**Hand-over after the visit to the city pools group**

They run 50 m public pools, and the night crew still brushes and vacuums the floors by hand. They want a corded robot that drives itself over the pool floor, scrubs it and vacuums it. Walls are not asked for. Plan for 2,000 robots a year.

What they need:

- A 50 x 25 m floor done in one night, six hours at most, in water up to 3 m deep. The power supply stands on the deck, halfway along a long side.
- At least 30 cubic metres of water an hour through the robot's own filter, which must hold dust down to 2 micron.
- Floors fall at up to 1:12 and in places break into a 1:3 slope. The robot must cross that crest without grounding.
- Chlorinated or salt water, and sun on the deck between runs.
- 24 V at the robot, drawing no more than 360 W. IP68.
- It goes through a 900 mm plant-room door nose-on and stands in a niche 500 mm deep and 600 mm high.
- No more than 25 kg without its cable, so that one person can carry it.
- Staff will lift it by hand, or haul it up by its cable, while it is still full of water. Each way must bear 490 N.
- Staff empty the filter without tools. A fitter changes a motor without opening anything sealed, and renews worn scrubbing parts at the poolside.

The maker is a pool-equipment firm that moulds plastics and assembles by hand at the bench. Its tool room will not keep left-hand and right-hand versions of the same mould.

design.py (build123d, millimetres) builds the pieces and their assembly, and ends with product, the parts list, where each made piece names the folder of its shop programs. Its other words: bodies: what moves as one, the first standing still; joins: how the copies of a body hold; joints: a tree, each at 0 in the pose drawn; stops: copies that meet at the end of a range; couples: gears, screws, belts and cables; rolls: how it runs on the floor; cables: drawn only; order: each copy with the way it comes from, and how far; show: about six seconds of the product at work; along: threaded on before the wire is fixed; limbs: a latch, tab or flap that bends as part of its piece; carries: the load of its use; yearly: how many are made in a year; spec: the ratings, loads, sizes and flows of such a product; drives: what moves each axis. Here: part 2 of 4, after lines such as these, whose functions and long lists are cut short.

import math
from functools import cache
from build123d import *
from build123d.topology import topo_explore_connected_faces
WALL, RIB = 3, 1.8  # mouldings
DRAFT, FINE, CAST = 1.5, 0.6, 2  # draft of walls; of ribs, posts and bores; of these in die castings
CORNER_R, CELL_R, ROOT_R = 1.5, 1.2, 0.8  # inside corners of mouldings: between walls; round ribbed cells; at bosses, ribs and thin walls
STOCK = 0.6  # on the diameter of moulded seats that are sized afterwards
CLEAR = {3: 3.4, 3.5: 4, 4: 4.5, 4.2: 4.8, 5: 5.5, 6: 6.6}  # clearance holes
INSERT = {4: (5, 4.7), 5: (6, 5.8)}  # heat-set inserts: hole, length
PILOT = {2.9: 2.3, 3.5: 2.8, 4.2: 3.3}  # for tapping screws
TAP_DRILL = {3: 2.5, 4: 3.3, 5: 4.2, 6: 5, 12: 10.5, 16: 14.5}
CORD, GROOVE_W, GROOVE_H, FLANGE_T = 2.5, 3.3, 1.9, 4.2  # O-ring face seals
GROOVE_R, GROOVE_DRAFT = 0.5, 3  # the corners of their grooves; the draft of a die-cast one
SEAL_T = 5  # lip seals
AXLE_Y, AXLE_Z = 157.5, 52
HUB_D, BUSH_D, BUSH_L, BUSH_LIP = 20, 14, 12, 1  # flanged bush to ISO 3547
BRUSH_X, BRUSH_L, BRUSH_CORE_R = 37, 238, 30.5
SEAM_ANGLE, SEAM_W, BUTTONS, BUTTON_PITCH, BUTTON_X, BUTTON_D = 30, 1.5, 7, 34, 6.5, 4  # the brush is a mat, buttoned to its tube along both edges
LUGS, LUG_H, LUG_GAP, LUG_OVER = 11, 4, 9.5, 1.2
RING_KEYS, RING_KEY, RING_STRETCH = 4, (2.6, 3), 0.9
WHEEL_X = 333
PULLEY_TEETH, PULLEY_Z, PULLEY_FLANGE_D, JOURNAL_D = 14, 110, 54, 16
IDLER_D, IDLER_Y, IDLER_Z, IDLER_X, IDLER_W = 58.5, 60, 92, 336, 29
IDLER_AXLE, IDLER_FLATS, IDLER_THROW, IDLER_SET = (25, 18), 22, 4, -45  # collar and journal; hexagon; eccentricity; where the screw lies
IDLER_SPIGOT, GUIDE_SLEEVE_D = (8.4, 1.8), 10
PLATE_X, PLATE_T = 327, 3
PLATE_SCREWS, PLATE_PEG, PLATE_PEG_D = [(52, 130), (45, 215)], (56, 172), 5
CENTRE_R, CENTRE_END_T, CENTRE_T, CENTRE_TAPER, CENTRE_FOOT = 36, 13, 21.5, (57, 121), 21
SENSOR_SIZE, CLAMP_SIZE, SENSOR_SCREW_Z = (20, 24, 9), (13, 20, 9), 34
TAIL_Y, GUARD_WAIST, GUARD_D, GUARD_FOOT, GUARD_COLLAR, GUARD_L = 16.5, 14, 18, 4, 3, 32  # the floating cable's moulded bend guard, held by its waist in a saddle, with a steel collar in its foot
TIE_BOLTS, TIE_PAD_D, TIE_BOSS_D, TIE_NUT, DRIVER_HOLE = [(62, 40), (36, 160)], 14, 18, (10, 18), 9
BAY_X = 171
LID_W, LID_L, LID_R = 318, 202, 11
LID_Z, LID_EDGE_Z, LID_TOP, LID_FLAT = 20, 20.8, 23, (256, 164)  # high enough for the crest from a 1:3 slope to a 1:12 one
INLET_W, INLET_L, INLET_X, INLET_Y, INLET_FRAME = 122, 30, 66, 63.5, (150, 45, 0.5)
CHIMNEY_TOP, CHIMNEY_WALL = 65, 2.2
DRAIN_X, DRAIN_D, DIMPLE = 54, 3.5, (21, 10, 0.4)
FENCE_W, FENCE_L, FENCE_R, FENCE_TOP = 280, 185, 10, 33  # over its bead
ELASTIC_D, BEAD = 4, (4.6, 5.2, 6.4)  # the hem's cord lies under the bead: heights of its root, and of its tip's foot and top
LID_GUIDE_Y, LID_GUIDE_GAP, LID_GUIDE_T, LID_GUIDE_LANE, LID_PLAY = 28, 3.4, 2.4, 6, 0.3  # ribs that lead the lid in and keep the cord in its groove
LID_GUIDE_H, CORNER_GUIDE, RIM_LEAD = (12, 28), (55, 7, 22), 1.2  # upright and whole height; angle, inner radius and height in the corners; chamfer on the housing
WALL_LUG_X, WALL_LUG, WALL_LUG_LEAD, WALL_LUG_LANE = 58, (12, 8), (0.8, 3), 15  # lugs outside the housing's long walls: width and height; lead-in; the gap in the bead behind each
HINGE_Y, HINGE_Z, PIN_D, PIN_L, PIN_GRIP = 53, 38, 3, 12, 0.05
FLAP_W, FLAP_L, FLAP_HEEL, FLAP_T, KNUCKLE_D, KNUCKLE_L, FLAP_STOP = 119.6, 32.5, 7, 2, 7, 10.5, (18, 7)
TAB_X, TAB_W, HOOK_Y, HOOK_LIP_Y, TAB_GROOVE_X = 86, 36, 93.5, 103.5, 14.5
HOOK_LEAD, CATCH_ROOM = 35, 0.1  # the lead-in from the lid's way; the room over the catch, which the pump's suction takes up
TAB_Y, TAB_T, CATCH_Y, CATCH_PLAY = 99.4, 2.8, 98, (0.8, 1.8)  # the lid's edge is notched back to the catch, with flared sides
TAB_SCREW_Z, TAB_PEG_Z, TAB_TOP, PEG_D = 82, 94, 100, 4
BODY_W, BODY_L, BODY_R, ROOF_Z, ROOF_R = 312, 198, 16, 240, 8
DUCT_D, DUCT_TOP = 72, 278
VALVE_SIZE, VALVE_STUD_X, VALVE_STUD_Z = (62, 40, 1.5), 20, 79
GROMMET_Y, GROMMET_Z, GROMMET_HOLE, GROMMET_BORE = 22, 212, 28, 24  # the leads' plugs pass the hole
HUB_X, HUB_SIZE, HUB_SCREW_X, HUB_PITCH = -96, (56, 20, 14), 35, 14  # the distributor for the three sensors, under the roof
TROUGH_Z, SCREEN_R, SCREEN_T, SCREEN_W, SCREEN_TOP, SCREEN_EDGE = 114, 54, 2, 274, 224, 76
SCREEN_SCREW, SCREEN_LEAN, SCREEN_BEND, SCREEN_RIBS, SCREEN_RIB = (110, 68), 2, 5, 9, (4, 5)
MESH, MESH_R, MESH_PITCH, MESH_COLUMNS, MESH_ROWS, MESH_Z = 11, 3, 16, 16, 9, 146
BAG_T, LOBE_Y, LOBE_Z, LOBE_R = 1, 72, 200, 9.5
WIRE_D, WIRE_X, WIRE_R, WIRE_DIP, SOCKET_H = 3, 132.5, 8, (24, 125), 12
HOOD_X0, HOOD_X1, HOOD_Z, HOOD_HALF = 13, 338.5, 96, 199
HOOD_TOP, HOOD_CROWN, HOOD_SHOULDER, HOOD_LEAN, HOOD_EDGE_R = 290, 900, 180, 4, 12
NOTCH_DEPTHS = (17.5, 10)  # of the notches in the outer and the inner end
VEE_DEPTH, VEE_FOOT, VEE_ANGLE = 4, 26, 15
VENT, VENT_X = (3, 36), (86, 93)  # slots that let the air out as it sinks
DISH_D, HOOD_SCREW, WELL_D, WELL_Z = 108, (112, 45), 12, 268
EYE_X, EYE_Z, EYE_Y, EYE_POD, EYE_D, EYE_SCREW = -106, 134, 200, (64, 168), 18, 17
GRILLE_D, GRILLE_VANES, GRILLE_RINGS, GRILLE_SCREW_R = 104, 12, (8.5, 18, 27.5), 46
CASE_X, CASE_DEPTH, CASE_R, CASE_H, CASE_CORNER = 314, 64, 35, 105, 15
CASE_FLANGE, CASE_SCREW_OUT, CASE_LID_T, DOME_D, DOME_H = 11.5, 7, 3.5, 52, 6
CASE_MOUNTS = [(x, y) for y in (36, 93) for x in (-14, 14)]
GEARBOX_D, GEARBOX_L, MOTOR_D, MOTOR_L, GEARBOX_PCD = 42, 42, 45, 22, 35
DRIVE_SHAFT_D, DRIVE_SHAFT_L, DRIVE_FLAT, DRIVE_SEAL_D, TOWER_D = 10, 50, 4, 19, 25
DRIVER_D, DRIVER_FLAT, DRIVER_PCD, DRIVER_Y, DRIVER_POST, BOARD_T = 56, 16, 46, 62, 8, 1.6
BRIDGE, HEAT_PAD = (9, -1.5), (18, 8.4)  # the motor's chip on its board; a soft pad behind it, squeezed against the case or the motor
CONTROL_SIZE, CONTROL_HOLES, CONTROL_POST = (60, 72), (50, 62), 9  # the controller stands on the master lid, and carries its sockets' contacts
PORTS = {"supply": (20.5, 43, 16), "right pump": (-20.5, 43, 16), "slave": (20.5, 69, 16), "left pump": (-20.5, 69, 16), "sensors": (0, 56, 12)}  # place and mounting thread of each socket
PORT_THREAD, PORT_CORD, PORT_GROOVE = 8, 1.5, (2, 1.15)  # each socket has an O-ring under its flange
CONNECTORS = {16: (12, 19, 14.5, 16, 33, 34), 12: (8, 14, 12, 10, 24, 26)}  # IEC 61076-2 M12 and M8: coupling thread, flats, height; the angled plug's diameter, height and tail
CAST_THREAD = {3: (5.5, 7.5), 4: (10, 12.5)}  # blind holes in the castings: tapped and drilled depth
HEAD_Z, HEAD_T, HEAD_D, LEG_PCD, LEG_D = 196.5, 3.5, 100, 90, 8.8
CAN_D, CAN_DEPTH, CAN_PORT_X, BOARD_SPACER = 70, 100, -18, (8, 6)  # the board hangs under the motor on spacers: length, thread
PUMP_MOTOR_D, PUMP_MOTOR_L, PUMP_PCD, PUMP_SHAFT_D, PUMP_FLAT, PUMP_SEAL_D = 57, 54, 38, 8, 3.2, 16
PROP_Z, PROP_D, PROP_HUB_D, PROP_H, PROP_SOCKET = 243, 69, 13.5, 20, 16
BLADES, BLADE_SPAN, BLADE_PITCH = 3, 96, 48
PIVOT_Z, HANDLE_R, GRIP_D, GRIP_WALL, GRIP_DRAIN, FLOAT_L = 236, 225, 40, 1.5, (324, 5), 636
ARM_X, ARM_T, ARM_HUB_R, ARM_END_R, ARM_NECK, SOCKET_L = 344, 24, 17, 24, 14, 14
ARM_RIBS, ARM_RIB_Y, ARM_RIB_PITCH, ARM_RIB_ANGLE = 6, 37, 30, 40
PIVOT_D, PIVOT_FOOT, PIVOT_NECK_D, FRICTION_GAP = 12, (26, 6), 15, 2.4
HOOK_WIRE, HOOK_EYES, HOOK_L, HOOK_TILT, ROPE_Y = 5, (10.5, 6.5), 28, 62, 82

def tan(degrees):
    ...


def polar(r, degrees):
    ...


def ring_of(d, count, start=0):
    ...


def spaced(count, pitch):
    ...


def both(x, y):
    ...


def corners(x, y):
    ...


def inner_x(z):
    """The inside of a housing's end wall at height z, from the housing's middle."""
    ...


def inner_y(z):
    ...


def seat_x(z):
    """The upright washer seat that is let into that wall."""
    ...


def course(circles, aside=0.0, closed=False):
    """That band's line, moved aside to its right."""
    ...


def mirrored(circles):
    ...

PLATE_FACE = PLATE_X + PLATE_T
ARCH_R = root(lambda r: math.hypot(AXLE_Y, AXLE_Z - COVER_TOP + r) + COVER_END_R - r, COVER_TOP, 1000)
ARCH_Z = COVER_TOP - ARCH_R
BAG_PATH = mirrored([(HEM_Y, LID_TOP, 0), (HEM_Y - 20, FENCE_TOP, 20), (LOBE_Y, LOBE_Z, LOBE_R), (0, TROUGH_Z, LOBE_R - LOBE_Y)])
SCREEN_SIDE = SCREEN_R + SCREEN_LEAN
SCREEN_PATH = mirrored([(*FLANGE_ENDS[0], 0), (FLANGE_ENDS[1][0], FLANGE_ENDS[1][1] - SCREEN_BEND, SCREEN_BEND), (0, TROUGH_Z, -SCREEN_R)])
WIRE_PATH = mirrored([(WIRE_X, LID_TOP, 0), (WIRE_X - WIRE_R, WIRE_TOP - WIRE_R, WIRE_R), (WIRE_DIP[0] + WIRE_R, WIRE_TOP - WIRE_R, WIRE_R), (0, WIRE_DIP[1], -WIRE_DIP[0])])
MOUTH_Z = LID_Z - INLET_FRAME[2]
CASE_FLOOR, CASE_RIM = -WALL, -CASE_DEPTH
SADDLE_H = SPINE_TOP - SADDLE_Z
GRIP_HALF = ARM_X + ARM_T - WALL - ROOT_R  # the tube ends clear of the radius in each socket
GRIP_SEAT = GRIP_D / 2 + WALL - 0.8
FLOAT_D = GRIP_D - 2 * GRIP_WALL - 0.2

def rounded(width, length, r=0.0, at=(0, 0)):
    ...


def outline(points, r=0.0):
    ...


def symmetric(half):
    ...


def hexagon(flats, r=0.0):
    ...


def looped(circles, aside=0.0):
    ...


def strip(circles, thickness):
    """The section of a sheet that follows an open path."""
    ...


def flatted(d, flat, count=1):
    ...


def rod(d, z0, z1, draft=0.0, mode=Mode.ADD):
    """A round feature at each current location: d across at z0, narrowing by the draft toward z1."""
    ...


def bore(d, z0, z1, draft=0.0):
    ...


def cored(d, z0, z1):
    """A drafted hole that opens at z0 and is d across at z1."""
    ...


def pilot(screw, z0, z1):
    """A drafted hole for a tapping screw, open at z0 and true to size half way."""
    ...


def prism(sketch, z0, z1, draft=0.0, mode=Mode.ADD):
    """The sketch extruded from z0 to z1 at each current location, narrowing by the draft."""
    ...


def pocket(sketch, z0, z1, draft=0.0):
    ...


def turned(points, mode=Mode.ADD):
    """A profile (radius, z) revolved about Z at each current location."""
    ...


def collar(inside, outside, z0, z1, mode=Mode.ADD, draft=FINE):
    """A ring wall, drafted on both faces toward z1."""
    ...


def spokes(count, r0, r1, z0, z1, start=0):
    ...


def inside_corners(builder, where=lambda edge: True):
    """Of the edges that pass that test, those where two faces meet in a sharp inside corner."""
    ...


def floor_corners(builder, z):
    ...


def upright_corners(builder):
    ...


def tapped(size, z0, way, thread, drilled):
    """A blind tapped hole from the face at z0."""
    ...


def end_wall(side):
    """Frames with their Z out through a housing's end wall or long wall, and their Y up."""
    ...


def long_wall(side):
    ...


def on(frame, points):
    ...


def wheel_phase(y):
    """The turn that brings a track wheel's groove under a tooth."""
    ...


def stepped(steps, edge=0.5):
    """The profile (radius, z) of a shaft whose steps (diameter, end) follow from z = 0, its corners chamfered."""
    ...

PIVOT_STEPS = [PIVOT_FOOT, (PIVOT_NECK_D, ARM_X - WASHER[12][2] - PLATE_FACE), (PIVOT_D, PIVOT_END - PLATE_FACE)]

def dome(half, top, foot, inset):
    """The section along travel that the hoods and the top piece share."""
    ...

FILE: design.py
def hood_vault(inset, x0, x1):
    """The dome's section swung over the crown, cut off at the rim and between two leaning ends."""
    crown = Axis((0, 0, HOOD_TOP - HOOD_CROWN), (0, 1, 0))
    with BuildPart() as vault:
        section = Plane.YZ * dome(HOOD_HALF, HOOD_TOP, HOOD_Z, inset).face()
        add(Solid.revolve(section.rotate(crown, -14), 28, crown))
        with BuildSketch(Plane.XZ):
            lean = (HOOD_TOP + 1 - HOOD_Z) * tan(1)
            add(outline([(x0, HOOD_Z), (x1, HOOD_Z), (x1 - lean, HOOD_TOP + 1), (x0 + lean, HOOD_TOP + 1)]))
        extrude(amount=HOOD_HALF + 5, both=True, mode=Mode.INTERSECT)
    return vault.part


def sensor_pod(inset):
    with BuildPart() as pod:
        prism(rounded(EYE_POD[0] - 2 * inset, 60 - 2 * inset, 9 - inset, (EYE_X, EYE_Y - 30)), HOOD_Z, EYE_POD[1] - inset, DRAFT)
        fillet(pod.edges().group_by(Axis.Z)[-1], 6 - inset)
    return pod.part


@cache
def hood_body(inset):
    """The hood as a solid, or the room inside it."""
    foot = VEE_FOOT + inset / math.cos(math.radians(VEE_ANGLE))
    with BuildPart() as body:
        add(hood_vault(inset, HOOD_X0 - BAY_X + inset, HOOD_X1 - BAY_X - inset))
        ends = body.faces().filter_by(GeomType.PLANE).filter_by(lambda face: abs(face.normal_at().X) > 0.9)
        fillet(ends.edges().filter_by(lambda edge: edge.center().Z > HOOD_Z + 1), HOOD_EDGE_R - inset)
        with BuildSketch(Plane.XZ):
            add(outline(symmetric([(foot, HOOD_Z), (foot + (HOOD_TOP + 1 - HOOD_Z) * tan(VEE_ANGLE), HOOD_TOP + 1)])))
        extrude(amount=HOOD_HALF + 5, both=True, mode=Mode.SUBTRACT)
        add(hood_vault(inset + VEE_DEPTH, -DISH_D, DISH_D))
        add(sensor_pod(inset))
        if not inset:
            fillet(inside_corners(body, lambda edge: abs(edge.center().X - EYE_X) < EYE_POD[0] / 2 and edge.center().Z < EYE_POD[1] + 1), CORNER_R)
        bore(DISH_D + 4 + 2 * inset, HOOD_TOP + 1, DUCT_TOP - inset, 8)
        with Locations(corners(*HOOD_SCREW)):
            bore(WELL_D + 1 + 2 * inset, HOOD_TOP, WELL_Z - inset, 2)
        if inset:
            fillet(body.edges(Select.NEW).filter_by(lambda edge: edge.bounding_box().min.Z > WELL_Z), CORNER_R)
    return body.part


EYE_FRAME = Pos(EYE_X, EYE_Y, HOOD_Z) * Rot(DRAFT, 0, 0) * long_wall(1) * Pos(0, EYE_Z - HOOD_Z)


def hood_notches():
    """The notches in the hood's ends, each with its frame and the face of that end: over the track, and round the housing."""
    with BuildSketch() as outer, Locations((0, ARCH_Z)):
        Circle(ARCH_R + 2)
    inner = outline(symmetric([(BODY_L / 2 + 6, HOOD_Z - 20), (BODY_L / 2 - 4, ROOF_Z + 2)]), 12)
    return [(outer.sketch, end_wall(1), HOOD_X1 - BAY_X), (inner, end_wall(-1), BAY_X - HOOD_X0)]


@cache
def hood_openings():
    """What is open through the hood: along the pull, in the pod, and in the outer end."""
    with BuildPart() as upright:
        rod(DUCT_D + 2 * WALL + 0.4, DUCT_TOP - 2 * WALL, DUCT_TOP + 1)
        with Locations(both(GRILLE_SCREW_R, 0)):
            rod(CLEAR[3.5], DUCT_TOP - 2 * WALL, DUCT_TOP + 1)
        with Locations(corners(*HOOD_SCREW)):
            rod(CLEAR[4.2], WELL_Z - 2 * WALL, WELL_Z + 1)
        with PolarLocations(LEG_PCD / 2 - 4, 4, 45):
            prism(rounded(17, 9, 4), DUCT_TOP - 2 * WALL, DUCT_TOP + 1)  # a driver reaches the pump's screws
        with Locations([place for x in VENT_X for place in both(x, 0)]):
            prism(rounded(*VENT, 1.4), DUCT_TOP - 2 * WALL, HOOD_TOP)
        for (notch, frame, face), deep in zip(hood_notches(), NOTCH_DEPTHS):
            with Locations(frame):
                prism(notch, face - deep, face + 1)
    with BuildPart() as pod:
        with Locations(long_wall(1) * Pos(-EYE_X, EYE_Z)):
            rod(EYE_D + 0.6, EYE_Y - 7, EYE_Y + 40)
            with Locations(both(EYE_SCREW, 0)):
                rod(CLEAR[4], EYE_Y - 7, EYE_Y + 40)
    with BuildPart() as end:
        with Locations(end_wall(1) * Pos(0, PIVOT_Z)):
            rod(PIVOT_FOOT[0] + 2, PLATE_X - BAY_X, HOOD_X1 - BAY_X + 40)
        with Locations(on(end_wall(1) * Pos(0, PULLEY_Z), CASE_MOUNTS[2:])):
            rod(10, PLATE_X - BAY_X, HOOD_X1 - BAY_X + 40)  # a driver reaches the drive unit's upper screws
    return upright.part, pod.part, end.part


def make_hood():
    with BuildPart() as hood:
        add(hood_body(0))
        add(hood_body(WALL), mode=Mode.SUBTRACT)
        for opening in hood_openings():
            add(opening, mode=Mode.SUBTRACT)
    return hood.part


def make_outlet_grille():
    height = HOOD_TOP - DUCT_TOP
    with BuildPart() as grille:
        turned([(DUCT_D / 2, 0), (GRILLE_D / 2, 0), (GRILLE_D / 2 - 0.1, 2), (GRILLE_D / 2 - 1, WALL), (DUCT_D / 2 + 3.6, WALL), (DUCT_D / 2 + 3, height - 1), (DUCT_D / 2 + 2, height), (DUCT_D / 2 + 0.3, height)])
        for r in GRILLE_RINGS:
            collar(2 * r - RIB, 2 * r + RIB, 0, height - 2)
        rod(2 * GRILLE_RINGS[0], 0, 2)
        spokes(GRILLE_VANES, GRILLE_RINGS[0], DUCT_D / 2 + 1, 0, height - 3)
        fillet(floor_corners(grille, WALL), CORNER_R)
        with Locations(both(GRILLE_SCREW_R, 0)):
            bore(CLEAR[3.5], 0, WALL)
    return grille.part


def make_drain_valve():
    width, height, thick = VALVE_SIZE
    with BuildPart() as valve:
        prism(rounded(width, height, 10, (0, 6.5 - height / 2)), 0, thick)
        with Locations(both(VALVE_STUD_X, 0)):
            turned([(0, 0), (PEG_D / 2, 0), (PEG_D / 2, -WALL), (PEG_D / 2 + 0.6, -WALL), (1, -WALL - 2.6), (0, -WALL - 2.6)])
    return valve.part


def make_lock_tab():
    """X across, Y up, Z outward from the housing's pads. The lid's edge runs up the ramp and springs it outward; the catch is square but for its draft, so that the lid's load can't cam it open."""
    reach, lip, catch = HOOK_Y - TAB_Y, HOOK_LIP_Y - TAB_Y, LID_EDGE_Z - CATCH_ROOM
    nose, heel = (catch - 1.2, reach), CATCH_Y + 2 * LID_PLAY - TAB_Y
    sole = nose[0] - (heel - reach) / tan(HOOK_LEAD)
    ramp = Pos(0, sole, heel) * Rot(180 - HOOK_LEAD, 0, 0)
    with BuildPart() as tab:
        with BuildSketch(Plane.YZ):
            add(outline([(TAB_TOP, 0), (TAB_TOP, TAB_T), (sole + 3.5, TAB_T), (sole + 2.5, lip), (sole, lip), (sole - 0.1, 0), (sole, heel), nose, (catch, reach), (catch - reach * tan(FINE), 0)]))
        extrude(amount=TAB_W, both=True)
        with BuildPart(mode=Mode.INTERSECT):
            for face in (reach, lip):
                prism(rounded(TAB_W, TAB_TOP, 3, (0, TAB_TOP / 2)), 0, face, FINE)
        with Locations(ramp * Pos(0, -15.5)):
            bore(28, -0.5, 0.5)  # thumb dish
        with Locations(on(ramp, both(TAB_GROOVE_X, -6))):
            pocket(rounded(1, 10), 0.5, -0.3)
        with Locations([(x, catch - 3.7) for x in spaced(3, TAB_W / 3 - 0.5)]):
            pocket(rounded(TAB_W / 3 - 0.5 - RIB, 3, 1), lip, -1.2, FINE)  # the hook is cored out
        with Locations((0, TAB_PEG_Z)):
            rod(PEG_D, 0, -4, FINE)
        with Locations((0, TAB_SCREW_Z)):
            bore(CLEAR[4], 0, TAB_T)
    return tab.part


# Bottom lid and filter

INLETS = [(INLET_X, INLET_Y), (-INLET_X, -INLET_Y)]


def fence_outline(inset):
    return rounded(FENCE_W - 2 * inset, FENCE_L - 2 * inset, FENCE_R - inset)


def lid_fence():
    """The bag's elastic hem is stretched over the bead. With the lid in, the housing's walls and the guides leave it no way out."""
    root_z, foot, top = (LID_TOP + z for z in BEAD)
    with BuildPart() as fence:
        for inset, z in ((ELASTIC_D + 0.2, root_z), (0.2, foot), (0.3, top), (ELASTIC_D + 0.2, FENCE_TOP)):
            with BuildSketch(Plane.XY.offset(z)):
                add(fence_outline(inset))
        loft(ruled=True)
        with Locations(corners(FENCE_W / 2, LID_GUIDE_Y)):
            pocket(rounded(2 * ELASTIC_D + 1, LID_GUIDE_LANE), FENCE_TOP, LID_TOP, FINE)
        with Locations(corners(WALL_LUG_X, FENCE_L / 2)):
            pocket(rounded(WALL_LUG_LANE, 2 * ELASTIC_D + 1), FENCE_TOP, LID_TOP, FINE)
        prism(fence_outline(ELASTIC_D), LID_TOP, FENCE_TOP, FINE)
        fillet(inside_corners(fence, lambda edge: abs(edge.center().Z - root_z) < 0.5), ROOT_R)
        pocket(fence_outline(ELASTIC_D + RIB), FENCE_TOP, LID_TOP, FINE)
    return fence.part


def lid_guide(inside, wall, height):
    """A rib along X toward the housing's wall: it leans like the wall as far as the tabs reach, and tapers above."""
    upright, edge = LID_GUIDE_H[0], wall - LID_PLAY
    with BuildPart() as guide:
        prism(rounded(wall - inside + 1, LID_GUIDE_T, 0, ((inside + wall + 1) / 2, 0)), 0, height, FINE)
        with BuildSketch(Plane.XZ):
            add(outline([(inside - 1, 0), (edge, 0), (edge - upright * tan(DRAFT), upright), (inside + 1.5, height), (inside - 1, height)]))
        extrude(amount=LID_GUIDE_T, both=True, mode=Mode.INTERSECT)
    return guide.part


def wall_lug():
    """It stands on the lid's edge and holds the housing's wall in, so that the water inside can't spread the lock tabs."""
    (width, height), (lead, lead_h), inside, edge = WALL_LUG, WALL_LUG_LEAD, BODY_L / 2 + LID_PLAY, LID_L / 2
    upright = height - lead_h
    with BuildPart() as lug:
        prism(rounded(width, 2 * WALL, 0, (0, edge - WALL)), 0, height, FINE)
        with BuildSketch(Plane.YZ):
            add(outline([(inside, 0), (edge + 1, 0), (edge + 1, height), (inside + lead, height), (inside + upright * tan(FINE), upright)]))
        extrude(amount=width, both=True, mode=Mode.INTERSECT)
    return lug.part


@cache
def lid_moulding():
    (near, far), (angle, inside, height) = CATCH_PLAY, CORNER_GUIDE
    end_guide, corner_guide = lid_guide(FENCE_W / 2 + LID_GUIDE_GAP, BODY_W / 2 - WALL, LID_GUIDE_H[1]), lid_guide(inside, BODY_R - WALL, height)
    with BuildPart() as lid:
        prism(rounded(LID_W, LID_L, LID_R), LID_TOP, LID_EDGE_Z)
        fillet(lid.edges().group_by(Axis.Z)[0], 1)
        with Locations([Rot(0, 0, turn) * Pos(x, 0) for turn in (0, 180) for x in (TAB_X, -TAB_X)]):
            pocket(outline(symmetric([(TAB_W / 2 + near, CATCH_Y), (TAB_W / 2 + far, LID_L / 2 + 0.1)])), LID_EDGE_Z, LID_TOP)
        with BuildSketch(Plane.XY.offset(LID_EDGE_Z)):
            Rectangle(LID_FLAT[0] + 20, LID_FLAT[1] + 20)
        with BuildSketch(Plane.XY.offset(LID_Z)):
            Rectangle(*LID_FLAT)
        loft(ruled=True)
        add(lid_fence())
        for turn in (0, 180):
            for way in (1, -1):
                add(Rot(0, 0, turn) * Pos(0, way * LID_GUIDE_Y, LID_TOP) * end_guide)
                add(Rot(0, 0, turn) * Pos(BODY_W / 2 - BODY_R, way * (BODY_L / 2 - BODY_R), LID_TOP) * Rot(0, 0, way * angle) * corner_guide)
        with Locations(INLETS):
            prism(rounded(*INLET_FRAME[:2]), LID_EDGE_Z, MOUTH_Z)
            prism(rounded(INLET_W + 2 * CHIMNEY_WALL, INLET_L + 2 * CHIMNEY_WALL, CHIMNEY_WALL), LID_TOP, CHIMNEY_TOP, FINE)
            pocket(rounded(INLET_W, INLET_L), MOUTH_Z, CHIMNEY_TOP, FINE)
        fillet(upright_corners(lid).filter_by(lambda edge: edge.length > CHIMNEY_TOP - LID_TOP), ROOT_R)
        fillet(floor_corners(lid, LID_TOP), ROOT_R)
        with Locations([Rot(0, 0, turn) * Pos(x, 0, LID_TOP) for turn in (0, 180) for x in (WALL_LUG_X, -WALL_LUG_X)]):
            add(wall_lug())
        with Locations(corners(WIRE_X, LOBE_Y)):
            prism(rounded(WIRE_D + 5, WIRE_D + 4, 1), LID_TOP, LID_TOP + SOCKET_H, FINE)
            cored(WIRE_D + 0.1, LID_TOP + SOCKET_H, LID_TOP)  # the wires are set in with epoxy
        with Locations(both(DRAIN_X, 0)):
            bore(DRAIN_D, LID_Z, LID_TOP)
        turned([(DIMPLE[1] / 2, LID_Z), (DIMPLE[0] / 2, LID_Z), (DIMPLE[0] / 2, LID_Z + DIMPLE[2]), (DIMPLE[1] / 2, LID_Z + DIMPLE[2])], Mode.SUBTRACT)
    return lid.part


HINGES = [Rot(0, 0, turn) * Pos(INLET_X, HINGE_Y, HINGE_Z) for turn in (0, 180)]
PIN_X = INLET_W / 2 + CHIMNEY_WALL - (HINGE_Z - LID_TOP) * tan(FINE)


def make_bottom_lid():
    with BuildPart() as lid:
        add(lid_moulding())
        with Locations([hinge * end_wall(1) for hinge in HINGES]):
            bore(PIN_D + 0.2, -PIN_X - 1, PIN_X + 1)
    return lid.part


def make_inlet_flap():
    """X along its hinge, Y along the blade."""
    under = -KNUCKLE_D / 2
    with BuildPart() as flap:
        prism(rounded(FLAP_W, FLAP_L + FLAP_HEEL, 0, (0, (FLAP_L - FLAP_HEEL) / 2)), under, under + FLAP_T)
        with Locations(end_wall(1), end_wall(-1)):
            prism(rounded(KNUCKLE_D, KNUCKLE_D / 2, 0, (0, under / 2)), FLAP_W / 2, FLAP_W / 2 - KNUCKLE_L)
            rod(KNUCKLE_D, FLAP_W / 2, FLAP_W / 2 - KNUCKLE_L)
            bore(PIN_D - PIN_GRIP, FLAP_W / 2, PIN_X - PIN_L)  # grooved pins are pressed in
        with Locations(both(FLAP_W / 4, FLAP_STOP[0])):
            prism(rounded(10, RIB), under + FLAP_T, FLAP_STOP[1], FINE)
    return flap.part


def make_bag_wire():
    with BuildPart() as wire:
        with BuildSketch(Plane((*WIRE_PATH[0][:2], 0), z_dir=(0, 1, 0))):
            Circle(WIRE_D / 2)
        sweep(path=Wire(course(WIRE_PATH)))
    return wire.part


def make_bag_panel():
    """X along travel, Y up, Z across the robot."""
    with BuildPart() as panel:
        prism(strip(BAG_PATH, BAG_T), -FENCE_W / 2, FENCE_W / 2)
    return panel.part


def make_bag_end():
    edge = course(BAG_PATH, BAG_T / 2)
    with BuildPart() as end:
        prism(Face(Wire([*edge, Edge.make_line(edge[-1] @ 1, edge[0] @ 0)])), 0, BAG_T)
    return end.part


ACROSS = Rot(0, 90, 0)


def drafted_plan(width, at=0):
    """A band across the screen's parting plane that narrows toward both flanges."""
    half = SCREEN_EDGE + 1
    tip = width / 2 - half * tan(FINE)
    return Pos(at, 0) * outline(symmetric([(tip, -half), (width / 2, 0), (tip, half)]))


def make_filter_screen():
    """X across the robot, Y up, Z along travel. The hoops carry a clogged bag against the pump's full head."""
    thick, deep = SCREEN_RIB
    out = (SCREEN_T + deep) / 2 - 0.1
    hoop = mirrored([(SCREEN_SIDE + out, SCREEN_TOP - SCREEN_T + 0.1, 0), (0, TROUGH_Z, -SCREEN_R - out)])
    with BuildPart() as screen:
        with Locations(ACROSS):
            prism(strip(hoop, deep + 0.2), -SCREEN_W / 2, SCREEN_W / 2)
        with BuildSketch(Plane.XZ):
            add([drafted_plan(thick, x) for x in spaced(SCREEN_RIBS, 2 * MESH_PITCH)])
        extrude(amount=-ROOF_Z, mode=Mode.INTERSECT)
        with Locations(ACROSS):
            prism(strip(SCREEN_PATH, SCREEN_T), -SCREEN_W / 2, SCREEN_W / 2)
        fillet(inside_corners(screen), ROOT_R)
        with BuildSketch(Plane.XZ):
            add(drafted_plan(SCREEN_W))
        extrude(amount=-ROOF_Z, mode=Mode.INTERSECT)
        with BuildSketch(), Locations((0, MESH_Z)), GridLocations(MESH_PITCH, MESH_PITCH, MESH_COLUMNS, MESH_ROWS):
            RectangleRounded(MESH, MESH, MESH_R)
        extrude(amount=SCREEN_EDGE, both=True, mode=Mode.SUBTRACT)
        with Locations(screen_holes()):
            bore(CLEAR[3.5], -1, SCREEN_T + 1)
    return screen.part


def screen_holes():
    return [Pos(x, SCREEN_TOP, y) * Rot(90, 0, 0) for x, y in corners(*SCREEN_SCREW)]


# Drive unit. Z runs outward along the shaft from the case's outer face; Y is up.

def case_outline(grow):
    r = CASE_R + grow
    with BuildSketch() as sketch:
        with BuildLine():
            ThreePointArc((-r, 0), (0, -r), (r, 0))
            Polyline((r, 0), (r, CASE_H + grow), (-r, CASE_H + grow), (-r, 0))
        make_face()
        fillet(sketch.vertices().group_by(Axis.Y)[-1], CASE_CORNER + grow)
    return sketch.sketch


def case_screws():
    r, inset = CASE_R + CASE_SCREW_OUT, CASE_CORNER - polar(CASE_CORNER + CASE_SCREW_OUT, 45)[0]
    half = [polar(r, -54), (r, 0), (r, CASE_H / 3), (r, 2 * CASE_H / 3), (CASE_R - inset, CASE_H - inset)]
    return [point for x, y in half for point in both(x, y)] + [(0, CASE_H + CASE_SCREW_OUT), (0, -r)]


def driver_holes():
    return ring_of(DRIVER_PCD, 3)


def control_holes():
    return corners(CONTROL_HOLES[0] / 2, CONTROL_HOLES[1] / 2)


def cast_hole(z0, z1):
    """The cored lead of an M4 hole."""
    bore(TAP_DRILL[4] - 0.3, z0, z1, 1)


def boss_face(y):
    """The height of a mounting boss, which leans like the housing's wall."""
    return BAY_X + inner_x(PULLEY_Z + y) - CASE_X


DRIVER_TURN = Rot(0, 0, 90)


SEAL_SEAT = 2 * SEAL_T + 1  # two lip seals and a lead-in


CASE_BOSS = CASE_RIM + FLANGE_T + 5


@cache
def case_casting():
    """The gearhead bears on the metal, which the water cools."""
    back = CASE_RIM + FLANGE_T
    with BuildPart() as case:
        prism(case_outline(0), CASE_RIM, 0, DRAFT)
        fillet(case.edges().group_by(Axis.Z)[-1], 4)
        prism(case_outline(CASE_FLANGE), CASE_RIM, back, CAST)
        with Locations(case_screws()):
            rod(8, back, CASE_BOSS, CAST)
            cast_hole(CASE_BOSS, CASE_RIM)
        pocket(case_outline(-WALL), CASE_RIM, CASE_FLOOR, DRAFT)
        fillet(case.edges().filter_by_position(Axis.Z, CASE_FLOOR - 0.01, CASE_FLOOR + 0.01), 1)
        with BuildPart(mode=Mode.SUBTRACT):
            mouth = (GROOVE_W + GROOVE_H * tan(GROOVE_DRAFT)) / 2
            prism(case_outline(1 + mouth), CASE_RIM, CASE_RIM + GROOVE_H, GROOVE_DRAFT)
            pocket(case_outline(1 - GROOVE_W + mouth), CASE_RIM + GROOVE_H, CASE_RIM, GROOVE_DRAFT)
        fillet(floor_corners(case, CASE_RIM + GROOVE_H), GROOVE_R)
        with Locations(CASE_MOUNTS):
            rod(9, 0, 9, CAST)
            rod(8.5, CASE_FLOOR, CASE_FLOOR - 6.5, CAST)
        split(bisect_by=Plane((0, 0, boss_face(0)), z_dir=(0, tan(DRAFT), 1)), keep=Keep.BOTTOM)
        for x, y in CASE_MOUNTS:
            with Locations((x, y)):
                cast_hole(boss_face(y) + 0.2, boss_face(y) - CAST_THREAD[4][0])
        rod(TOWER_D, 0, SEAL_SEAT, DRAFT)
        bore(DRIVE_SEAL_D - STOCK, SEAL_SEAT, 0, CAST)
        bore(DRIVE_SHAFT_D + 2, CASE_FLOOR, 0, CAST)
        collar(GEARBOX_D + 0.2, GEARBOX_D + 4, CASE_FLOOR, CASE_FLOOR - 3, draft=CAST)
        with Locations(ring_of(GEARBOX_PCD, 4, 45)):
            bore(CLEAR[4] + 0.2, CASE_FLOOR, 0, CAST)
        with Locations(driver_posts()):
            rod(6.6, CASE_FLOOR, CASE_FLOOR - DRIVER_POST, CAST)
    return case.part


def driver_posts():
    return on(Pos(0, DRIVER_Y) * DRIVER_TURN, driver_holes())


def make_drive_case():
    with BuildPart() as case:
        add(case_casting())
        bore(DRIVE_SEAL_D, 0, SEAL_SEAT)
        with Locations(case_screws()):
            bore(4, CASE_RIM, CASE_BOSS)
        for x, y in CASE_MOUNTS:
            with Locations((x, y)):
                bore(4, boss_face(y) + 1, boss_face(y))
                tapped(4, boss_face(y), -1, *CAST_THREAD[4])
        with Locations(driver_posts()):
            tapped(3, CASE_FLOOR - DRIVER_POST, 1, *CAST_THREAD[3])
    return case.part


@cache
def case_lid_moulding():
    """Z = 0 is the sealing face. Every socket has a blind boss; only those in use are drilled."""
    with BuildPart() as lid:
        prism(case_outline(CASE_FLANGE), 0, -CASE_LID_T, DRAFT)
        prism(case_outline(-WALL - 0.2), 0, 2)
        pocket(case_outline(-WALL - 1.6), 0, 2)
        rod(DOME_D + 2 * WALL, -CASE_LID_T, -DOME_H - WALL, 10)
        bore(DOME_D, 0, -DOME_H, 10)
        with Locations(case_screws()):
            bore(CLEAR[4], 0, -CASE_LID_T)
        for x, y, size in PORTS.values():
            with Locations((x, y)):
                rod(size + 5, 0, PORT_THREAD - CASE_LID_T, FINE)
                bore(TAP_DRILL[size] - 0.5, PORT_THREAD - CASE_LID_T, 2 - CASE_LID_T, FINE)
        with Locations(on(Pos(0, DRIVER_Y), control_holes())):
            rod(6.4, 0, CONTROL_POST, FINE)
            pilot(2.9, CONTROL_POST, CONTROL_POST - 7.5)
    return lid.part


def case_lid(ports):
    with BuildPart() as lid:
        add(case_lid_moulding())
        for name in ports:
            with Locations(PORTS[name][:2]):
                bore(PORTS[name][2], -CASE_LID_T, PORT_THREAD - CASE_LID_T)  # x 1.5, EN 60423
    return lid.part


SLAVE_PORT = "left pump"  # the boss that the slave's one socket uses


def make_master_lid():
    return case_lid(PORTS)


def make_slave_lid():
    return case_lid([SLAVE_PORT])


def make_driver_board():
    with BuildPart() as board:
        with BuildSketch():
            add(flatted(DRIVER_D, DRIVER_FLAT), rotation=180)
            with Locations(driver_holes()):
                Circle(1.6, mode=Mode.SUBTRACT)
        extrude(amount=BOARD_T)
    return board.part


def make_pump_board():
    """The driver board with the pumps' current limit."""
    return make_driver_board()


def make_controller_board():
    with BuildPart() as board:
        with BuildSketch():
            RectangleRounded(*CONTROL_SIZE, 4)
            with Locations(control_holes()):
                Circle(1.6, mode=Mode.SUBTRACT)
        extrude(amount=BOARD_T)
    return board.part


# Pump unit. Z is up from the sealing face between head and can.

LEG_TOP, HEAD_BOSS, HEAD_GATE = ROOF_Z - WALL - HEAD_Z, 9, HEAD_D / 2 - 0.6  # the gate is trimmed on a flat

@cache
def head_casting():
    """The motor's face bears on the metal, which lies in the pump's own flow."""
    tower = HEAD_T + SEAL_SEAT
    with BuildPart() as head:
        prism(flatted(HEAD_D, HEAD_GATE), 0, HEAD_T, CAST)
        collar(PUMP_MOTOR_D + 0.3, CAN_D - 2 * WALL - 0.4, 0, -3)
        rod(PUMP_SEAL_D + 6, HEAD_T, tower, DRAFT)
        with Locations(ring_of(LEG_PCD, 4, 45)):
            rod(LEG_D, HEAD_T, LEG_TOP, 1)
        with Locations(ring_of(LEG_PCD, 4)):
            rod(8, HEAD_T, HEAD_BOSS, CAST)
        with PolarLocations((PUMP_SEAL_D + LEG_PCD) / 4, 4, 45):
            prism(rounded((LEG_PCD - PUMP_SEAL_D) / 2 - 4, WALL), HEAD_T, tower - 2, CAST)
        with Locations(ring_of(LEG_PCD, 4, 45)):
            cast_hole(LEG_TOP, LEG_TOP - CAST_THREAD[4][0])
            cast_hole(0, CAST_THREAD[4][0])
        with Locations(ring_of(LEG_PCD, 4)):
            cast_hole(HEAD_BOSS, 0)
        bore(PUMP_SEAL_D - STOCK, tower, HEAD_T, CAST)
        bore(PUMP_SHAFT_D + 2, HEAD_T, 0, CAST)
        with Locations(ring_of(PUMP_PCD, 4)):
            bore(CLEAR[4] + 0.2, HEAD_T, 0, CAST)
    return head.part


def make_pump_head():
    with BuildPart() as head:
        add(head_casting())
        bore(PUMP_SEAL_D, HEAD_T, HEAD_T + SEAL_SEAT)
        with Locations(ring_of(LEG_PCD, 4, 45)):
            tapped(4, LEG_TOP, -1, *CAST_THREAD[4])
            tapped(4, 0, 1, *CAST_THREAD[4])
        with Locations(ring_of(LEG_PCD, 4)):
            bore(4, 0, HEAD_BOSS)
    return head.part


@cache
def can_moulding():
    floor = WALL - CAN_DEPTH
    with BuildPart() as can:
        rod(CAN_D, 0, -CAN_DEPTH, 1)
        fillet(can.edges().sort_by(Axis.Z)[0], 4)
        rod(HEAD_D, 0, -FLANGE_T, DRAFT)
        bore(CAN_D - 2 * WALL, 0, floor, 1)
        fillet(floor_corners(can, floor) + floor_corners(can, -FLANGE_T), CORNER_R)
        collar(CAN_D + CORD - GROOVE_W, CAN_D + CORD + GROOVE_W, 0, -GROOVE_H, Mode.SUBTRACT)
        fillet(floor_corners(can, -GROOVE_H), GROOVE_R)
        with Locations(ring_of(LEG_PCD, 8)):
            cored(CLEAR[4], -FLANGE_T, 0)
        with Locations((CAN_PORT_X, 0)):
            rod(21, floor, PORT_THREAD - CAN_DEPTH, FINE)
            bore(TAP_DRILL[16] - STOCK, PORT_THREAD - CAN_DEPTH, -CAN_DEPTH, FINE)
    return can.part


def make_pump_can():
    with BuildPart() as can:
        add(can_moulding())
        with Locations((CAN_PORT_X, 0)):
            bore(16, PORT_THREAD - CAN_DEPTH, -CAN_DEPTH)  # M16 x 1.5, EN 60423
    return can.part


BLADE_ROWS = [(0, 0.62, 1.4), (1 / 6, 0.88, 1.9), (2 / 6, 0.98, 2.2), (3 / 6, 1, 2.3), (4 / 6, 1, 2.1), (5 / 6, 0.98, 1.8), (1, 0.86, 1.3)]  # along the span, radius, thickness


def blade_height(share):
    return PROP_H / 2 + (0.5 - share) * BLADE_PITCH * BLADE_SPAN / 360


def make_propeller():
    with BuildPart() as blade:
        for share, reach, thick in BLADE_ROWS:
            with BuildSketch(Plane.XZ.rotated((0, 0, (share - 0.5) * BLADE_SPAN))):
                inside, tip = PROP_HUB_D / 2 - 1, reach * PROP_D / 2
                add(rounded(tip - inside, thick, 0, ((tip + inside) / 2, blade_height(share))))
        loft()
    with BuildPart() as propeller:
        for end in (0, PROP_H):
            rod(PROP_HUB_D, PROP_H / 2, end, FINE)
        with PolarLocations(0, BLADES):
            add(blade.part)
        lean = PROP_SOCKET * tan(FINE)
        pocket(flatted(PUMP_SHAFT_D + 2 * lean, PUMP_FLAT + lean), 0, PROP_SOCKET, FINE)
        turned([(0, PROP_SOCKET), (CLEAR[3] / 2, PROP_SOCKET), (CLEAR[3] / 2, PROP_H - 1.66), (3.36, PROP_H), (0, PROP_H)], Mode.SUBTRACT)  # ISO 10642 M3
    return propeller.part


# Handle. Y runs up the arm from its pivot, Z outward.

def arm_outline(inset):
    waist = 900
    neck_y = HANDLE_R * 0.36
    return looped([(0, 0, ARM_HUB_R), (ARM_NECK + waist, neck_y, -waist), (0, HANDLE_R, ARM_END_R), (-ARM_NECK - waist, neck_y, -waist)], -inset)


def make_handle_arm():
    skin = ARM_T - WALL
    with BuildPart() as arm:
        prism(arm_outline(0), 0, ARM_T, DRAFT)
        pocket(arm_outline(WALL), 0, skin, DRAFT)
        for k in range(ARM_RIBS):
            with Locations(Pos(0, ARM_RIB_Y + ARM_RIB_PITCH * k) * Rot(0, 0, ARM_RIB_ANGLE if k % 2 else -ARM_RIB_ANGLE)):
                prism(rounded(3 * ARM_END_R, RIB), skin, 2, FINE)
        prism(arm_outline(0), 0, ARM_T, DRAFT, Mode.INTERSECT)
        fillet(arm.edges().group_by(Axis.Z)[-1], 4)
        rod(PIVOT_D + 7, skin, 0, FINE)
        with Locations((0, HANDLE_R)):
            rod(GRIP_D + 2 * WALL, skin, -SOCKET_L, FINE)
        fillet(floor_corners(arm, skin) + upright_corners(arm), CELL_R)
        for mouth in (0, ARM_T):
            cored(PIVOT_D + 0.2, mouth, ARM_T / 2)
        with Locations((0, HANDLE_R)):
            cored(GRIP_D + 0.1, -SOCKET_L, skin)
        fillet(floor_corners(arm, skin), ROOT_R)
        with Locations(Pos(0, HANDLE_R, -SOCKET_L / 2) * Rot(-90, 0, 0)):
            bore(CLEAR[4.2], 0, ARM_END_R)
            bore(9, GRIP_SEAT, ARM_END_R)
    return arm.part


def make_handle_tube():
    with BuildPart() as tube:
        rod(GRIP_D, -GRIP_HALF, GRIP_HALF)
        bore(GRIP_D - 2 * GRIP_WALL, -GRIP_HALF, GRIP_HALF)
        with Locations([Pos(0, 0, way * (ARM_X - SOCKET_L / 2)) * Rot(-90, 0, 0) for way in (1, -1)]):
            bore(PILOT[4.2], 0, GRIP_D)
        with Locations([Pos(0, 0, way * GRIP_DRAIN[0]) * Rot(-90, 0, 0) for way in (1, -1)]):
            bore(GRIP_DRAIN[1], -GRIP_D, GRIP_D)  # its ends drain
    return tube.part


def make_handle_float():
    """0.7 litres of rigid closed-cell foam, high above the weight: the robot sinks on to its rollers."""
    with BuildPart() as core:
        rod(FLOAT_D, -FLOAT_L / 2, FLOAT_L / 2)
    return core.part


def make_handle_pivot():
    length = PIVOT_STEPS[-1][1]
    with BuildPart() as pivot:
        turned([(CLEAR[6] / 2, 0), *stepped(PIVOT_STEPS, 0.3), (CLEAR[6] / 2, length)])
    return pivot.part


# Bought parts

def socket_screw(d, length, head, key):
    """A machine screw with a hexagon socket; head is its profile (radius, z)."""
    top = head[-1][1]
    with BuildPart() as screw:
        turned([(0, -length), (0.4 * d, -length), (d / 2, 0.1 * d - length), (d / 2, 0), *head, (0, top)])
        pocket(hexagon(key), top, 0.45 * top)
    return screw.part


def make_cap_screw(d, length):
    r, key = {4: (3.5, 3), 6: (5, 5)}[d]  # ISO 4762
    return socket_screw(d, length, [(r, 0), (r, 0.9 * d), (r - 0.1 * d, d)], key)


def make_button_screw(d, length):
    r, high, key = {3: (2.85, 1.65, 2), 4: (3.8, 2.2, 2.5), 5: (4.75, 2.75, 3)}[d]  # ISO 7380
    return socket_screw(d, length, [(r, 0), (r, 0.15 * high), (0.9 * r, 0.4 * high), (0.7 * r, 0.75 * high), (0.45 * r, high)], key)


def make_flange_screw(length):
    return socket_screw(6, length, [(6.8, 0), (6.8, 1.2), (5, 1.2), (4, 2.5), (2.6, 3.3)], 4)  # ISO 7380-2 M6


def make_pan_screw(d, length):
    r, high = {3: (2.8, 2.4), 4: (4, 3.1)}[d]  # ISO 7045
    with BuildPart() as screw:
        turned([(0, -length), (0.39 * d, -length), (d / 2, 0.12 * d - length), (d / 2, 0), (r, 0), (r, 0.45 * high), (0.6 * r, high), (0, high)])
        with Locations(Rot(0, 0, 0), Rot(0, 0, 90)):
            pocket(rounded(d, 0.22 * d), high, 0.45 * high)
    return screw.part


def make_insert(d):
    outside, length = INSERT[d]
    with BuildPart() as insert:
        rod(outside, 0, -length)
        bore(d, 0, -length)
    return insert.part


def make_coupling_nut():
    flats, length = TIE_NUT
    with BuildPart() as nut:
        prism(hexagon(flats), -length / 2, length / 2)
        bore(6, -length / 2, length / 2)
    return nut.part


def make_propeller_screw():
    with BuildPart() as screw:  # ISO 10642 M3 x 10
        turned([(0, -10), (1.2, -10), (1.5, -9.7), (1.5, -1.86), (3.36, 0), (0, 0)])
        pocket(hexagon(2), 0, -1.1)
    return screw.part


def make_tapping_screw(d, length):
    with BuildPart() as screw:
        turned([(0, -length), (0.1 * d, -length), (d / 2, 0.8 * d - length), (d / 2, 0), (0.95 * d, 0), (0.95 * d, 0.48 * d), (0.62 * d, 0.83 * d), (0, 0.83 * d)])
        with Locations(Rot(0, 0, 0), Rot(0, 0, 90)):
            pocket(rounded(d, 0.22 * d), 0.83 * d, 0.38 * d)
    return screw.part


def make_lock_nut():
    with BuildPart() as nut:  # ISO 10511 M4
        prism(hexagon(7), 0, 3.2)
        rod(6.6, 3.2, 5, 18)
        bore(4, 0, 5)
    return nut.part


def make_washer(inside, outside, thick):
    with BuildPart() as washer:
        rod(outside, 0, thick)
        bore(inside, 0, thick)
    return washer.part


def make_bonded_seal(inside, outside, thick):
    """A steel ring whose rubber lip stands proud of both faces."""
    lip = inside / 2 + 0.8
    with BuildPart() as seal:
        turned([(inside / 2, -0.1), (lip, -0.1), (lip, 0), (outside / 2, 0), (outside / 2, thick), (lip, thick), (lip, thick + 0.1), (inside / 2, thick + 0.1)])
    return seal.part


def make_stud(d, length):
    with BuildPart() as stud:
        turned([(0, 0), (d / 2, 0), (d / 2, length - 0.6), (d / 2 - 0.6, length), (0, length)])
    return stud.part


def make_clinch_nut():
    with BuildPart() as nut:
        turned([(3, -0.9), (4.35, -0.9), (4.35, 0), (5.5, 0), (5.5, 4), (3, 4)])
    return nut.part


SPACER_TAP = {3: 5.5, 4: 11}  # depth of the female end


def make_hex_spacer(d, flats, length, stud, depth):
    with BuildPart() as spacer:
        prism(hexagon(flats), 0, length)
        rod(d, 0, -stud)
        bore(d, length, length - depth)
    return spacer.part


def make_hinge_pin():
    with BuildPart() as pin:
        turned([(0, 0), *stepped([(PIN_D, PIN_L)], 0.3), (0, PIN_L)])
    return pin.part


def make_bush(shaft, length):
    """Pressed in, its bore closes to 0.12 over the shaft."""
    r = shaft / 2
    with BuildPart() as bush:
        turned([(r + 0.1, BUSH_LIP), (r + 4, BUSH_LIP), (r + 4, 0), (r + 1.04, 0), (r + 1.04, BUSH_LIP + 0.5 - length), (r + 0.7, BUSH_LIP - length), (r + 0.1, BUSH_LIP - length)])
    return bush.part


def make_shaft_seal(shaft, outside):
    r, rim = shaft / 2, outside / 2 + 0.1
    with BuildPart() as seal:
        turned([(r + 0.5, 0), (rim, 0), (rim, SEAL_T), (rim - 1.2, SEAL_T), (rim - 1.2, 1.5), (r + 1.4, 1.5), (r + 1.4, SEAL_T - 0.5), (r + 0.5, SEAL_T - 0.5), (r - 0.15, SEAL_T - 1.6)])
    return seal.part


def make_heat_pad():
    width, thick = HEAT_PAD
    with BuildPart() as pad:
        prism(rounded(width, width), 0, -thick)
    return pad.part


def make_o_ring(inside, cord):
    with BuildPart() as ring:
        Torus((inside + cord) / 2, cord / 2)
    return ring.part


def cord_ring(path, d):
    with BuildPart() as ring:
        with BuildSketch(Plane(path @ 0, z_dir=path % 0)):
            Circle(d / 2)
        sweep(path=path)
    return ring.part


def make_case_ring():
    return cord_ring(case_outline(1).face().outer_wire(), CORD)


def make_bag_elastic():
    return cord_ring(fence_outline(ELASTIC_D / 2).face().outer_wire(), ELASTIC_D)


SENSOR_LEAD, TRUNK_LEAD, MOTOR_LEAD, TAIL_D = 3, 5, 6, 10
SOCKET_HEX, HUB_PORT, SENSOR_PLUG_L = 5.5, 6, 28
SHELL_WALL, CARRIER_PLAY = 1.3, 0.4  # two-piece sockets: the shell's nose, and the play on the contact carrier's diameter and length


def make_socket(size, shell=False):
    """A panel socket that is turned to its angle as it is screwed down, or the plain shell of a two-piece one."""
    (nose, flats, high, *_), (wide, deep), r = CONNECTORS[size], PORT_GROOVE, size / 2
    with BuildPart() as socket:
        turned([(0, -PORT_THREAD), (r, -PORT_THREAD), (r, deep), (r + wide, deep), (r + wide, 0), (r + 3, 0), (r + 3, 2), (nose / 2, 2), (nose / 2, high - 0.5), (nose / 2 - 0.5, high), (0, high)])
        prism(hexagon(flats), 2, SOCKET_HEX)
        if shell:
            bore(nose - 2 * SHELL_WALL, -PORT_THREAD, high)
    return socket.part


def make_contact_carrier(size):
    """It is soldered to the board, and brings pins and key into a shell that may stand at any angle."""
    (nose, _, high, *_), foot, shoulder = CONNECTORS[size], -CONTROL_POST - CASE_LID_T, -PORT_THREAD - CARRIER_PLAY
    r, top = (nose - CARRIER_PLAY) / 2 - SHELL_WALL, high - CARRIER_PLAY
    with BuildPart() as carrier:
        turned([(0, foot), (nose / 2 - 1, foot), (nose / 2 - 1, shoulder), (r, shoulder), (r, top - 0.6), (r - 0.6, top), (0, top)])
    return carrier.part


def plug_tail(size):
    """Where the lead leaves an angled plug."""
    *_, d, high, tail = CONNECTORS[size]
    return 0, -tail, high - d / 2


def make_angled_plug(size, cable):
    """Moulded on its lead. Z = 0 is the socket's panel; the tail points along -Y."""
    (nose, _, socket, d, high, _), (_, y, z) = CONNECTORS[size], plug_tail(size)
    with BuildPart() as plug:
        turned([(0, socket), (nose / 2, socket), (nose / 2, SOCKET_HEX + 0.5), (d / 2, SOCKET_HEX + 0.5), (d / 2, socket + 2), (d / 2 - 0.5, socket + 2), (d / 2 - 0.5, high - 2), (d / 2 - 2, high), (0, high)])
        with Locations(Pos(0, 0, z) * Rot(90, 0, 0)):
            turned([(0, 0), (d / 2 - 1, 0), (d / 2 - 1, -y / 2), (cable / 2 + 1, -y), (0, -y)])
    return plug.part


def hub_ports():
    """Three sensors' ports, and last the hub's own lead."""
    return [(x, 0) for x in spaced(4, HUB_PITCH)]


def make_sensor_hub():
    length, width, height = HUB_SIZE
    with BuildPart() as hub:
        prism(rounded(length, width, 3), 0, -height)
        prism(rounded(2 * HUB_SCREW_X + 10, 10, 4), 0, -WALL)
        with Locations(both(HUB_SCREW_X, 0)):
            bore(CLEAR[3.5], 0, -WALL)
        with Locations(hub_ports()[:3]):
            bore(8, -height, HUB_PORT + 0.5 - height)
    return hub.part


def make_sensor_plug():
    with BuildPart() as plug:
        turned([(0, HUB_PORT), (4, HUB_PORT), (4, 0), (5, 0), (5, -8), (4.5, -8), (4.5, -18), (2.5, -SENSOR_PLUG_L), (0, -SENSOR_PLUG_L)])
    return plug.part


# Where each lead passes the housings' inner walls: along travel, height, diameter
PASSES = {"supply": (TAIL_Y, GROMMET_Z - 2, TAIL_D), "slave": (28, GROMMET_Z - 3, MOTOR_LEAD), "left pump": (-28, GROMMET_Z - 3, MOTOR_LEAD),
          "rear eye": (-19.5, GROMMET_Z + 6, SENSOR_LEAD), "front eye": (-15.5, GROMMET_Z, SENSOR_LEAD), "water": (-19.5, GROMMET_Z - 6, SENSOR_LEAD)}
SENSORS = ("rear eye", "front eye", "water")


def make_grommet(*leads):
    """Its membrane is pierced for these leads only, so that no water passes the bag by."""
    r, hole, half = GROMMET_BORE / 2, GROMMET_HOLE / 2, WALL / 2
    with BuildPart() as grommet:
        turned([(hole, -half), (hole + 2.5, -half), (hole + 2, -half - 2), (r + 0.5, -half - 2), (r, -0.5), (0, -0.5), (0, 0.5), (r, 0.5), (r, half + 2), (hole - 0.5, half + 2), (hole + 1, half), (hole, half)])
        for y, z, d in map(PASSES.get, leads):
            with Locations((math.copysign(GROMMET_Y, y) - y, z - GROMMET_Z)):
                bore(d, -1, 1)
    return grommet.part


MOTOR_TAP, SHAFT_IN = 8, 20  # the motors' mounting holes, and how far their shafts are drawn inside them
TERMINAL, TERMINAL_Z = (38, 10, 20, 12), -GEARBOX_L - 5  # the gearmotor's lead block: width, height, middle, length; its face


def make_drive_motor():
    with BuildPart() as motor:
        rod(GEARBOX_D, 0, -GEARBOX_L)
        rod(MOTOR_D, -GEARBOX_L, -GEARBOX_L - MOTOR_L)
        chamfer(motor.edges().sort_by(Axis.Z)[0], 1)
        prism(rounded(*TERMINAL[:2], 1, (0, TERMINAL[2])), TERMINAL_Z, TERMINAL_Z - TERMINAL[3])
        bore(DRIVE_SHAFT_D + 0.1, 0, -SHAFT_IN)
        with Locations(ring_of(GEARBOX_PCD, 4, 45)):
            bore(4, 0, -MOTOR_TAP)
    return motor.part


def motor_shaft(d, flat, length, flat_length, flats=1):
    with BuildPart() as shaft:
        rod(d, 0.1 - SHAFT_IN, length - flat_length)
        prism(flatted(d, flat, flats), length - flat_length, length)
        chamfer(shaft.edges().group_by(Axis.Z)[-1], 0.4)
    return shaft.part


def make_drive_shaft():
    return motor_shaft(DRIVE_SHAFT_D, DRIVE_FLAT, DRIVE_SHAFT_L, DRIVE_SHAFT_L + CASE_X + CASE_FLOOR - PLATE_FACE, 2)


def make_pump_motor():
    with BuildPart() as motor:
        rod(PUMP_MOTOR_D, 0, -PUMP_MOTOR_L)
        chamfer(motor.edges().filter_by(GeomType.CIRCLE), 1)
        bore(PUMP_SHAFT_D + 0.1, 0, -SHAFT_IN)
        with Locations(ring_of(PUMP_PCD, 4)):
            bore(4, 0, -MOTOR_TAP)
        with Locations(driver_holes()):
            bore(3, -PUMP_MOTOR_L, MOTOR_TAP - PUMP_MOTOR_L)
    return motor.part


PUMP_SHAFT_L = PROP_Z + PROP_SOCKET - HEAD_Z


def make_pump_shaft():
    with BuildPart() as shaft:
        add(motor_shaft(PUMP_SHAFT_D, PUMP_FLAT, PUMP_SHAFT_L, PROP_SOCKET + 1))
        bore(3, PUMP_SHAFT_L, PUMP_SHAFT_L - MOTOR_TAP)
    return shaft.part


EYE_FLANGE, EYE_BACK = (46, 30, 4), 24


def make_infrared_sensor():
    width, height, thick = EYE_FLANGE
    with BuildPart() as sensor:
        prism(rounded(width, height, 6), 0, thick)
        rod(EYE_D + 5, thick, thick + 6, 6)
        bore(EYE_D - 1, thick + 6, thick + 4.5, 20)
        rod(EYE_D, 0, -EYE_BACK)
        with Locations(both(EYE_SCREW, 0)):
            bore(CLEAR[4], 0, thick)
    return sensor.part


def make_water_sensor():
    width, height, thick = SENSOR_SIZE
    foot = CENTRE_FOOT - SENSOR_SCREW_Z
    with BuildPart() as sensor:
        prism(rounded(width, height, 0, (0, foot + height / 2)), 0, -thick)
        bore(3, 0, 1 - thick)
        with Locations(Pos(0, foot, -thick / 2) * Rot(-90, 0, 0)):
            bore(6, 0, 4)  # its window
    return sensor.part


def make_snap_hook():
    return cord_ring(Wire(course([(0, 0, HOOK_EYES[0]), (0, HOOK_L, HOOK_EYES[1])], closed=True)), HOOK_WIRE)


TAIL_RISE, TAIL_R, TAIL_LEAN, TAIL_RUN = 36, 40, 62, 20  # the floating cable as far as its swivel
SWIVEL_R, SWIVEL_SEAM, SWIVEL_L = 13, 34, 62
FLOATING_D = 14  # beyond the swivel the cable has the foamed jacket that floats it
TAIL_END = Pos(0, -TAIL_R, TAIL_RISE) * Rot(TAIL_LEAN, 0, 0) * Pos(0, TAIL_R, TAIL_RUN)


def make_cable_tail():
    """Z = 0 is the top of the saddle. The collar under the waist takes the pull."""
    with BuildPart() as tail:
        with BuildLine(Plane.YZ) as path:
            rise = Line((0, 0), (0, TAIL_RISE))
            bend = JernArc(rise @ 1, rise % 1, TAIL_R, TAIL_LEAN)
            PolarLine(bend @ 1, TAIL_RUN, 90 + TAIL_LEAN)
        with BuildSketch():
            Circle(TAIL_D / 2)
        sweep(path=path.line)
        foot, seat, wide, waist = -SADDLE_H - GUARD_FOOT, -SADDLE_H - GUARD_COLLAR, GUARD_D / 2, GUARD_WAIST / 2
        turned([(0, foot), (wide, foot), (wide, seat), (TAIL_D / 2, seat), (TAIL_D / 2, -SADDLE_H), (waist, -SADDLE_H), (waist, 0.2), (wide, 0.2), (wide, GUARD_FOOT), (TAIL_D / 2 + 0.8, GUARD_L), (0, GUARD_L)])
    return tail.part


def make_swivel_body():
    with BuildPart() as body:
        turned([(0, 0), (TAIL_D / 2, 0), (TAIL_D / 2, -8), (7, -8), (9, 12), (SWIVEL_R, 16), (SWIVEL_R, SWIVEL_SEAM), (8, SWIVEL_SEAM), (8, SWIVEL_SEAM + 10), (0, SWIVEL_SEAM + 10)])
    return body.part


def make_swivel_rotor():
    foot = SWIVEL_SEAM + 0.1
    with BuildPart() as rotor:
        turned([(0, foot + 10), (8.05, foot + 10), (8.05, foot), (SWIVEL_R - 1, foot), (SWIVEL_R, foot + 1), (SWIVEL_R, SWIVEL_L - 3), (SWIVEL_R - 3, SWIVEL_L), (FLOATING_D / 2, SWIVEL_L), (FLOATING_D / 2, SWIVEL_L - 8), (0, SWIVEL_L - 8)])
    return rotor.part


# Places. The left half is the right half turned about Z.

SIDES = {"right": Rot(0, 0, 0), "left": Rot(0, 0, 180)}
FLIP = Rot(180, 0, 0)
BAY, CENTRE = Pos(BAY_X, 0, 0), end_wall(1)
PUMP = BAY * Pos(0, 0, HEAD_Z)
PUMP_BOARD = PUMP * Pos(0, 0, -PUMP_MOTOR_L - BOARD_SPACER[0]) * FLIP
CAN_PORT = PUMP * Pos(CAN_PORT_X, 0, -CAN_DEPTH) * FLIP
HUB = BAY * Pos(HUB_X, 0, SCREEN_TOP)
AXLES = (AXLE_Y, -AXLE_Y)


def pair(*places):
    return [turn * place for turn in SIDES.values() for place in places]


def side(x, y=0.0, z=0.0):
    """A frame at that point with its Z along +X and its Y up."""
    return end_wall(1) * Pos(y, z, x)


def along(x, points, turn=Location()):
    return [side(x, y, z) * turn for y, z in points]


def roller(x, y):
    return side(x, y, AXLE_Z) * Rot(0, 0, wheel_phase(y))


def tube(x, y):
    """A roller's frame, turned so that the brush's seam lies on top."""
    return roller(x, y) * Rot(0, 0, 0 if y > 0 else 180)


def ring_turn(y):
    """The key that leaves a lug lowest."""
    return min((360 * k / RING_KEYS for k in range(RING_KEYS)), key=lambda turn: abs((wheel_phase(y) + turn + 90 + 180 / LUGS) % (360 / LUGS) - 180 / LUGS))


def lifted(frame, points, z, turn=Location()):
    return [frame * Pos(x, y, z) * turn for x, y in points]


def spot(place, *point):
    return tuple(round(v, 2) for v in (place * Pos(*point)).position)


DRIVE = side(CASE_X, 0, PULLEY_Z)
CASE_LID = DRIVE * Pos(0, 0, CASE_RIM)
DRIVE_BOARD = DRIVE * Pos(0, DRIVER_Y, CASE_FLOOR - DRIVER_POST) * DRIVER_TURN * FLIP
CONTROLLER = CASE_LID * Pos(0, DRIVER_Y, CONTROL_POST)
PULLEY = side(WHEEL_X, 0, PULLEY_Z) * Rot(0, 0, 90)
TABS = [BAY * long_wall(way) * Pos(x, 0, TAB_Y) for way in (1, -1) for x in (TAB_X, -TAB_X)]
VALVES = [BAY * long_wall(way) * Pos(0, VALVE_STUD_Z, inner_y(VALVE_STUD_Z) + WALL) * Rot(-DRAFT, 0, 0) for way in (1, -1)]
GROMMETS = [BAY * end_wall(-1) * Pos(y, GROMMET_Z, inner_x(GROMMET_Z) + WALL / 2) * Rot(-DRAFT, 0, 0) for y in (GROMMET_Y, -GROMMET_Y)]
LEAD_TURN = Rot(0, 0, 2 * math.degrees(math.atan2(PASSES["slave"][0] - GROMMET_Y, GROMMET_Z - PASSES["slave"][1])))
UPRIGHT = Plane.XZ.location
EYE = BAY * EYE_FRAME
TIES = [side(BAY_X - seat_x(z), y, z) for bolt in TIE_BOLTS for y, z in both(*bolt)]
PLATE_HOLES = [point for screw in PLATE_SCREWS for point in both(*screw)]
ECCENTRICS = [side(PLATE_FACE - IDLER_SPIGOT[1], way * IDLER_Y, IDLER_Z) * Rot(0, 0, turn) for way, turn in ((1, IDLER_SET), (-1, 180 - IDLER_SET))]
BRUSHES = [turn * tube(BRUSH_X + BRUSH_L / 2, y) * Rot(0, flip, 0) * Rot(0, 0, 90 - SEAM_ANGLE) for turn, flip in zip(SIDES.values(), (180, 0)) for y in AXLES]
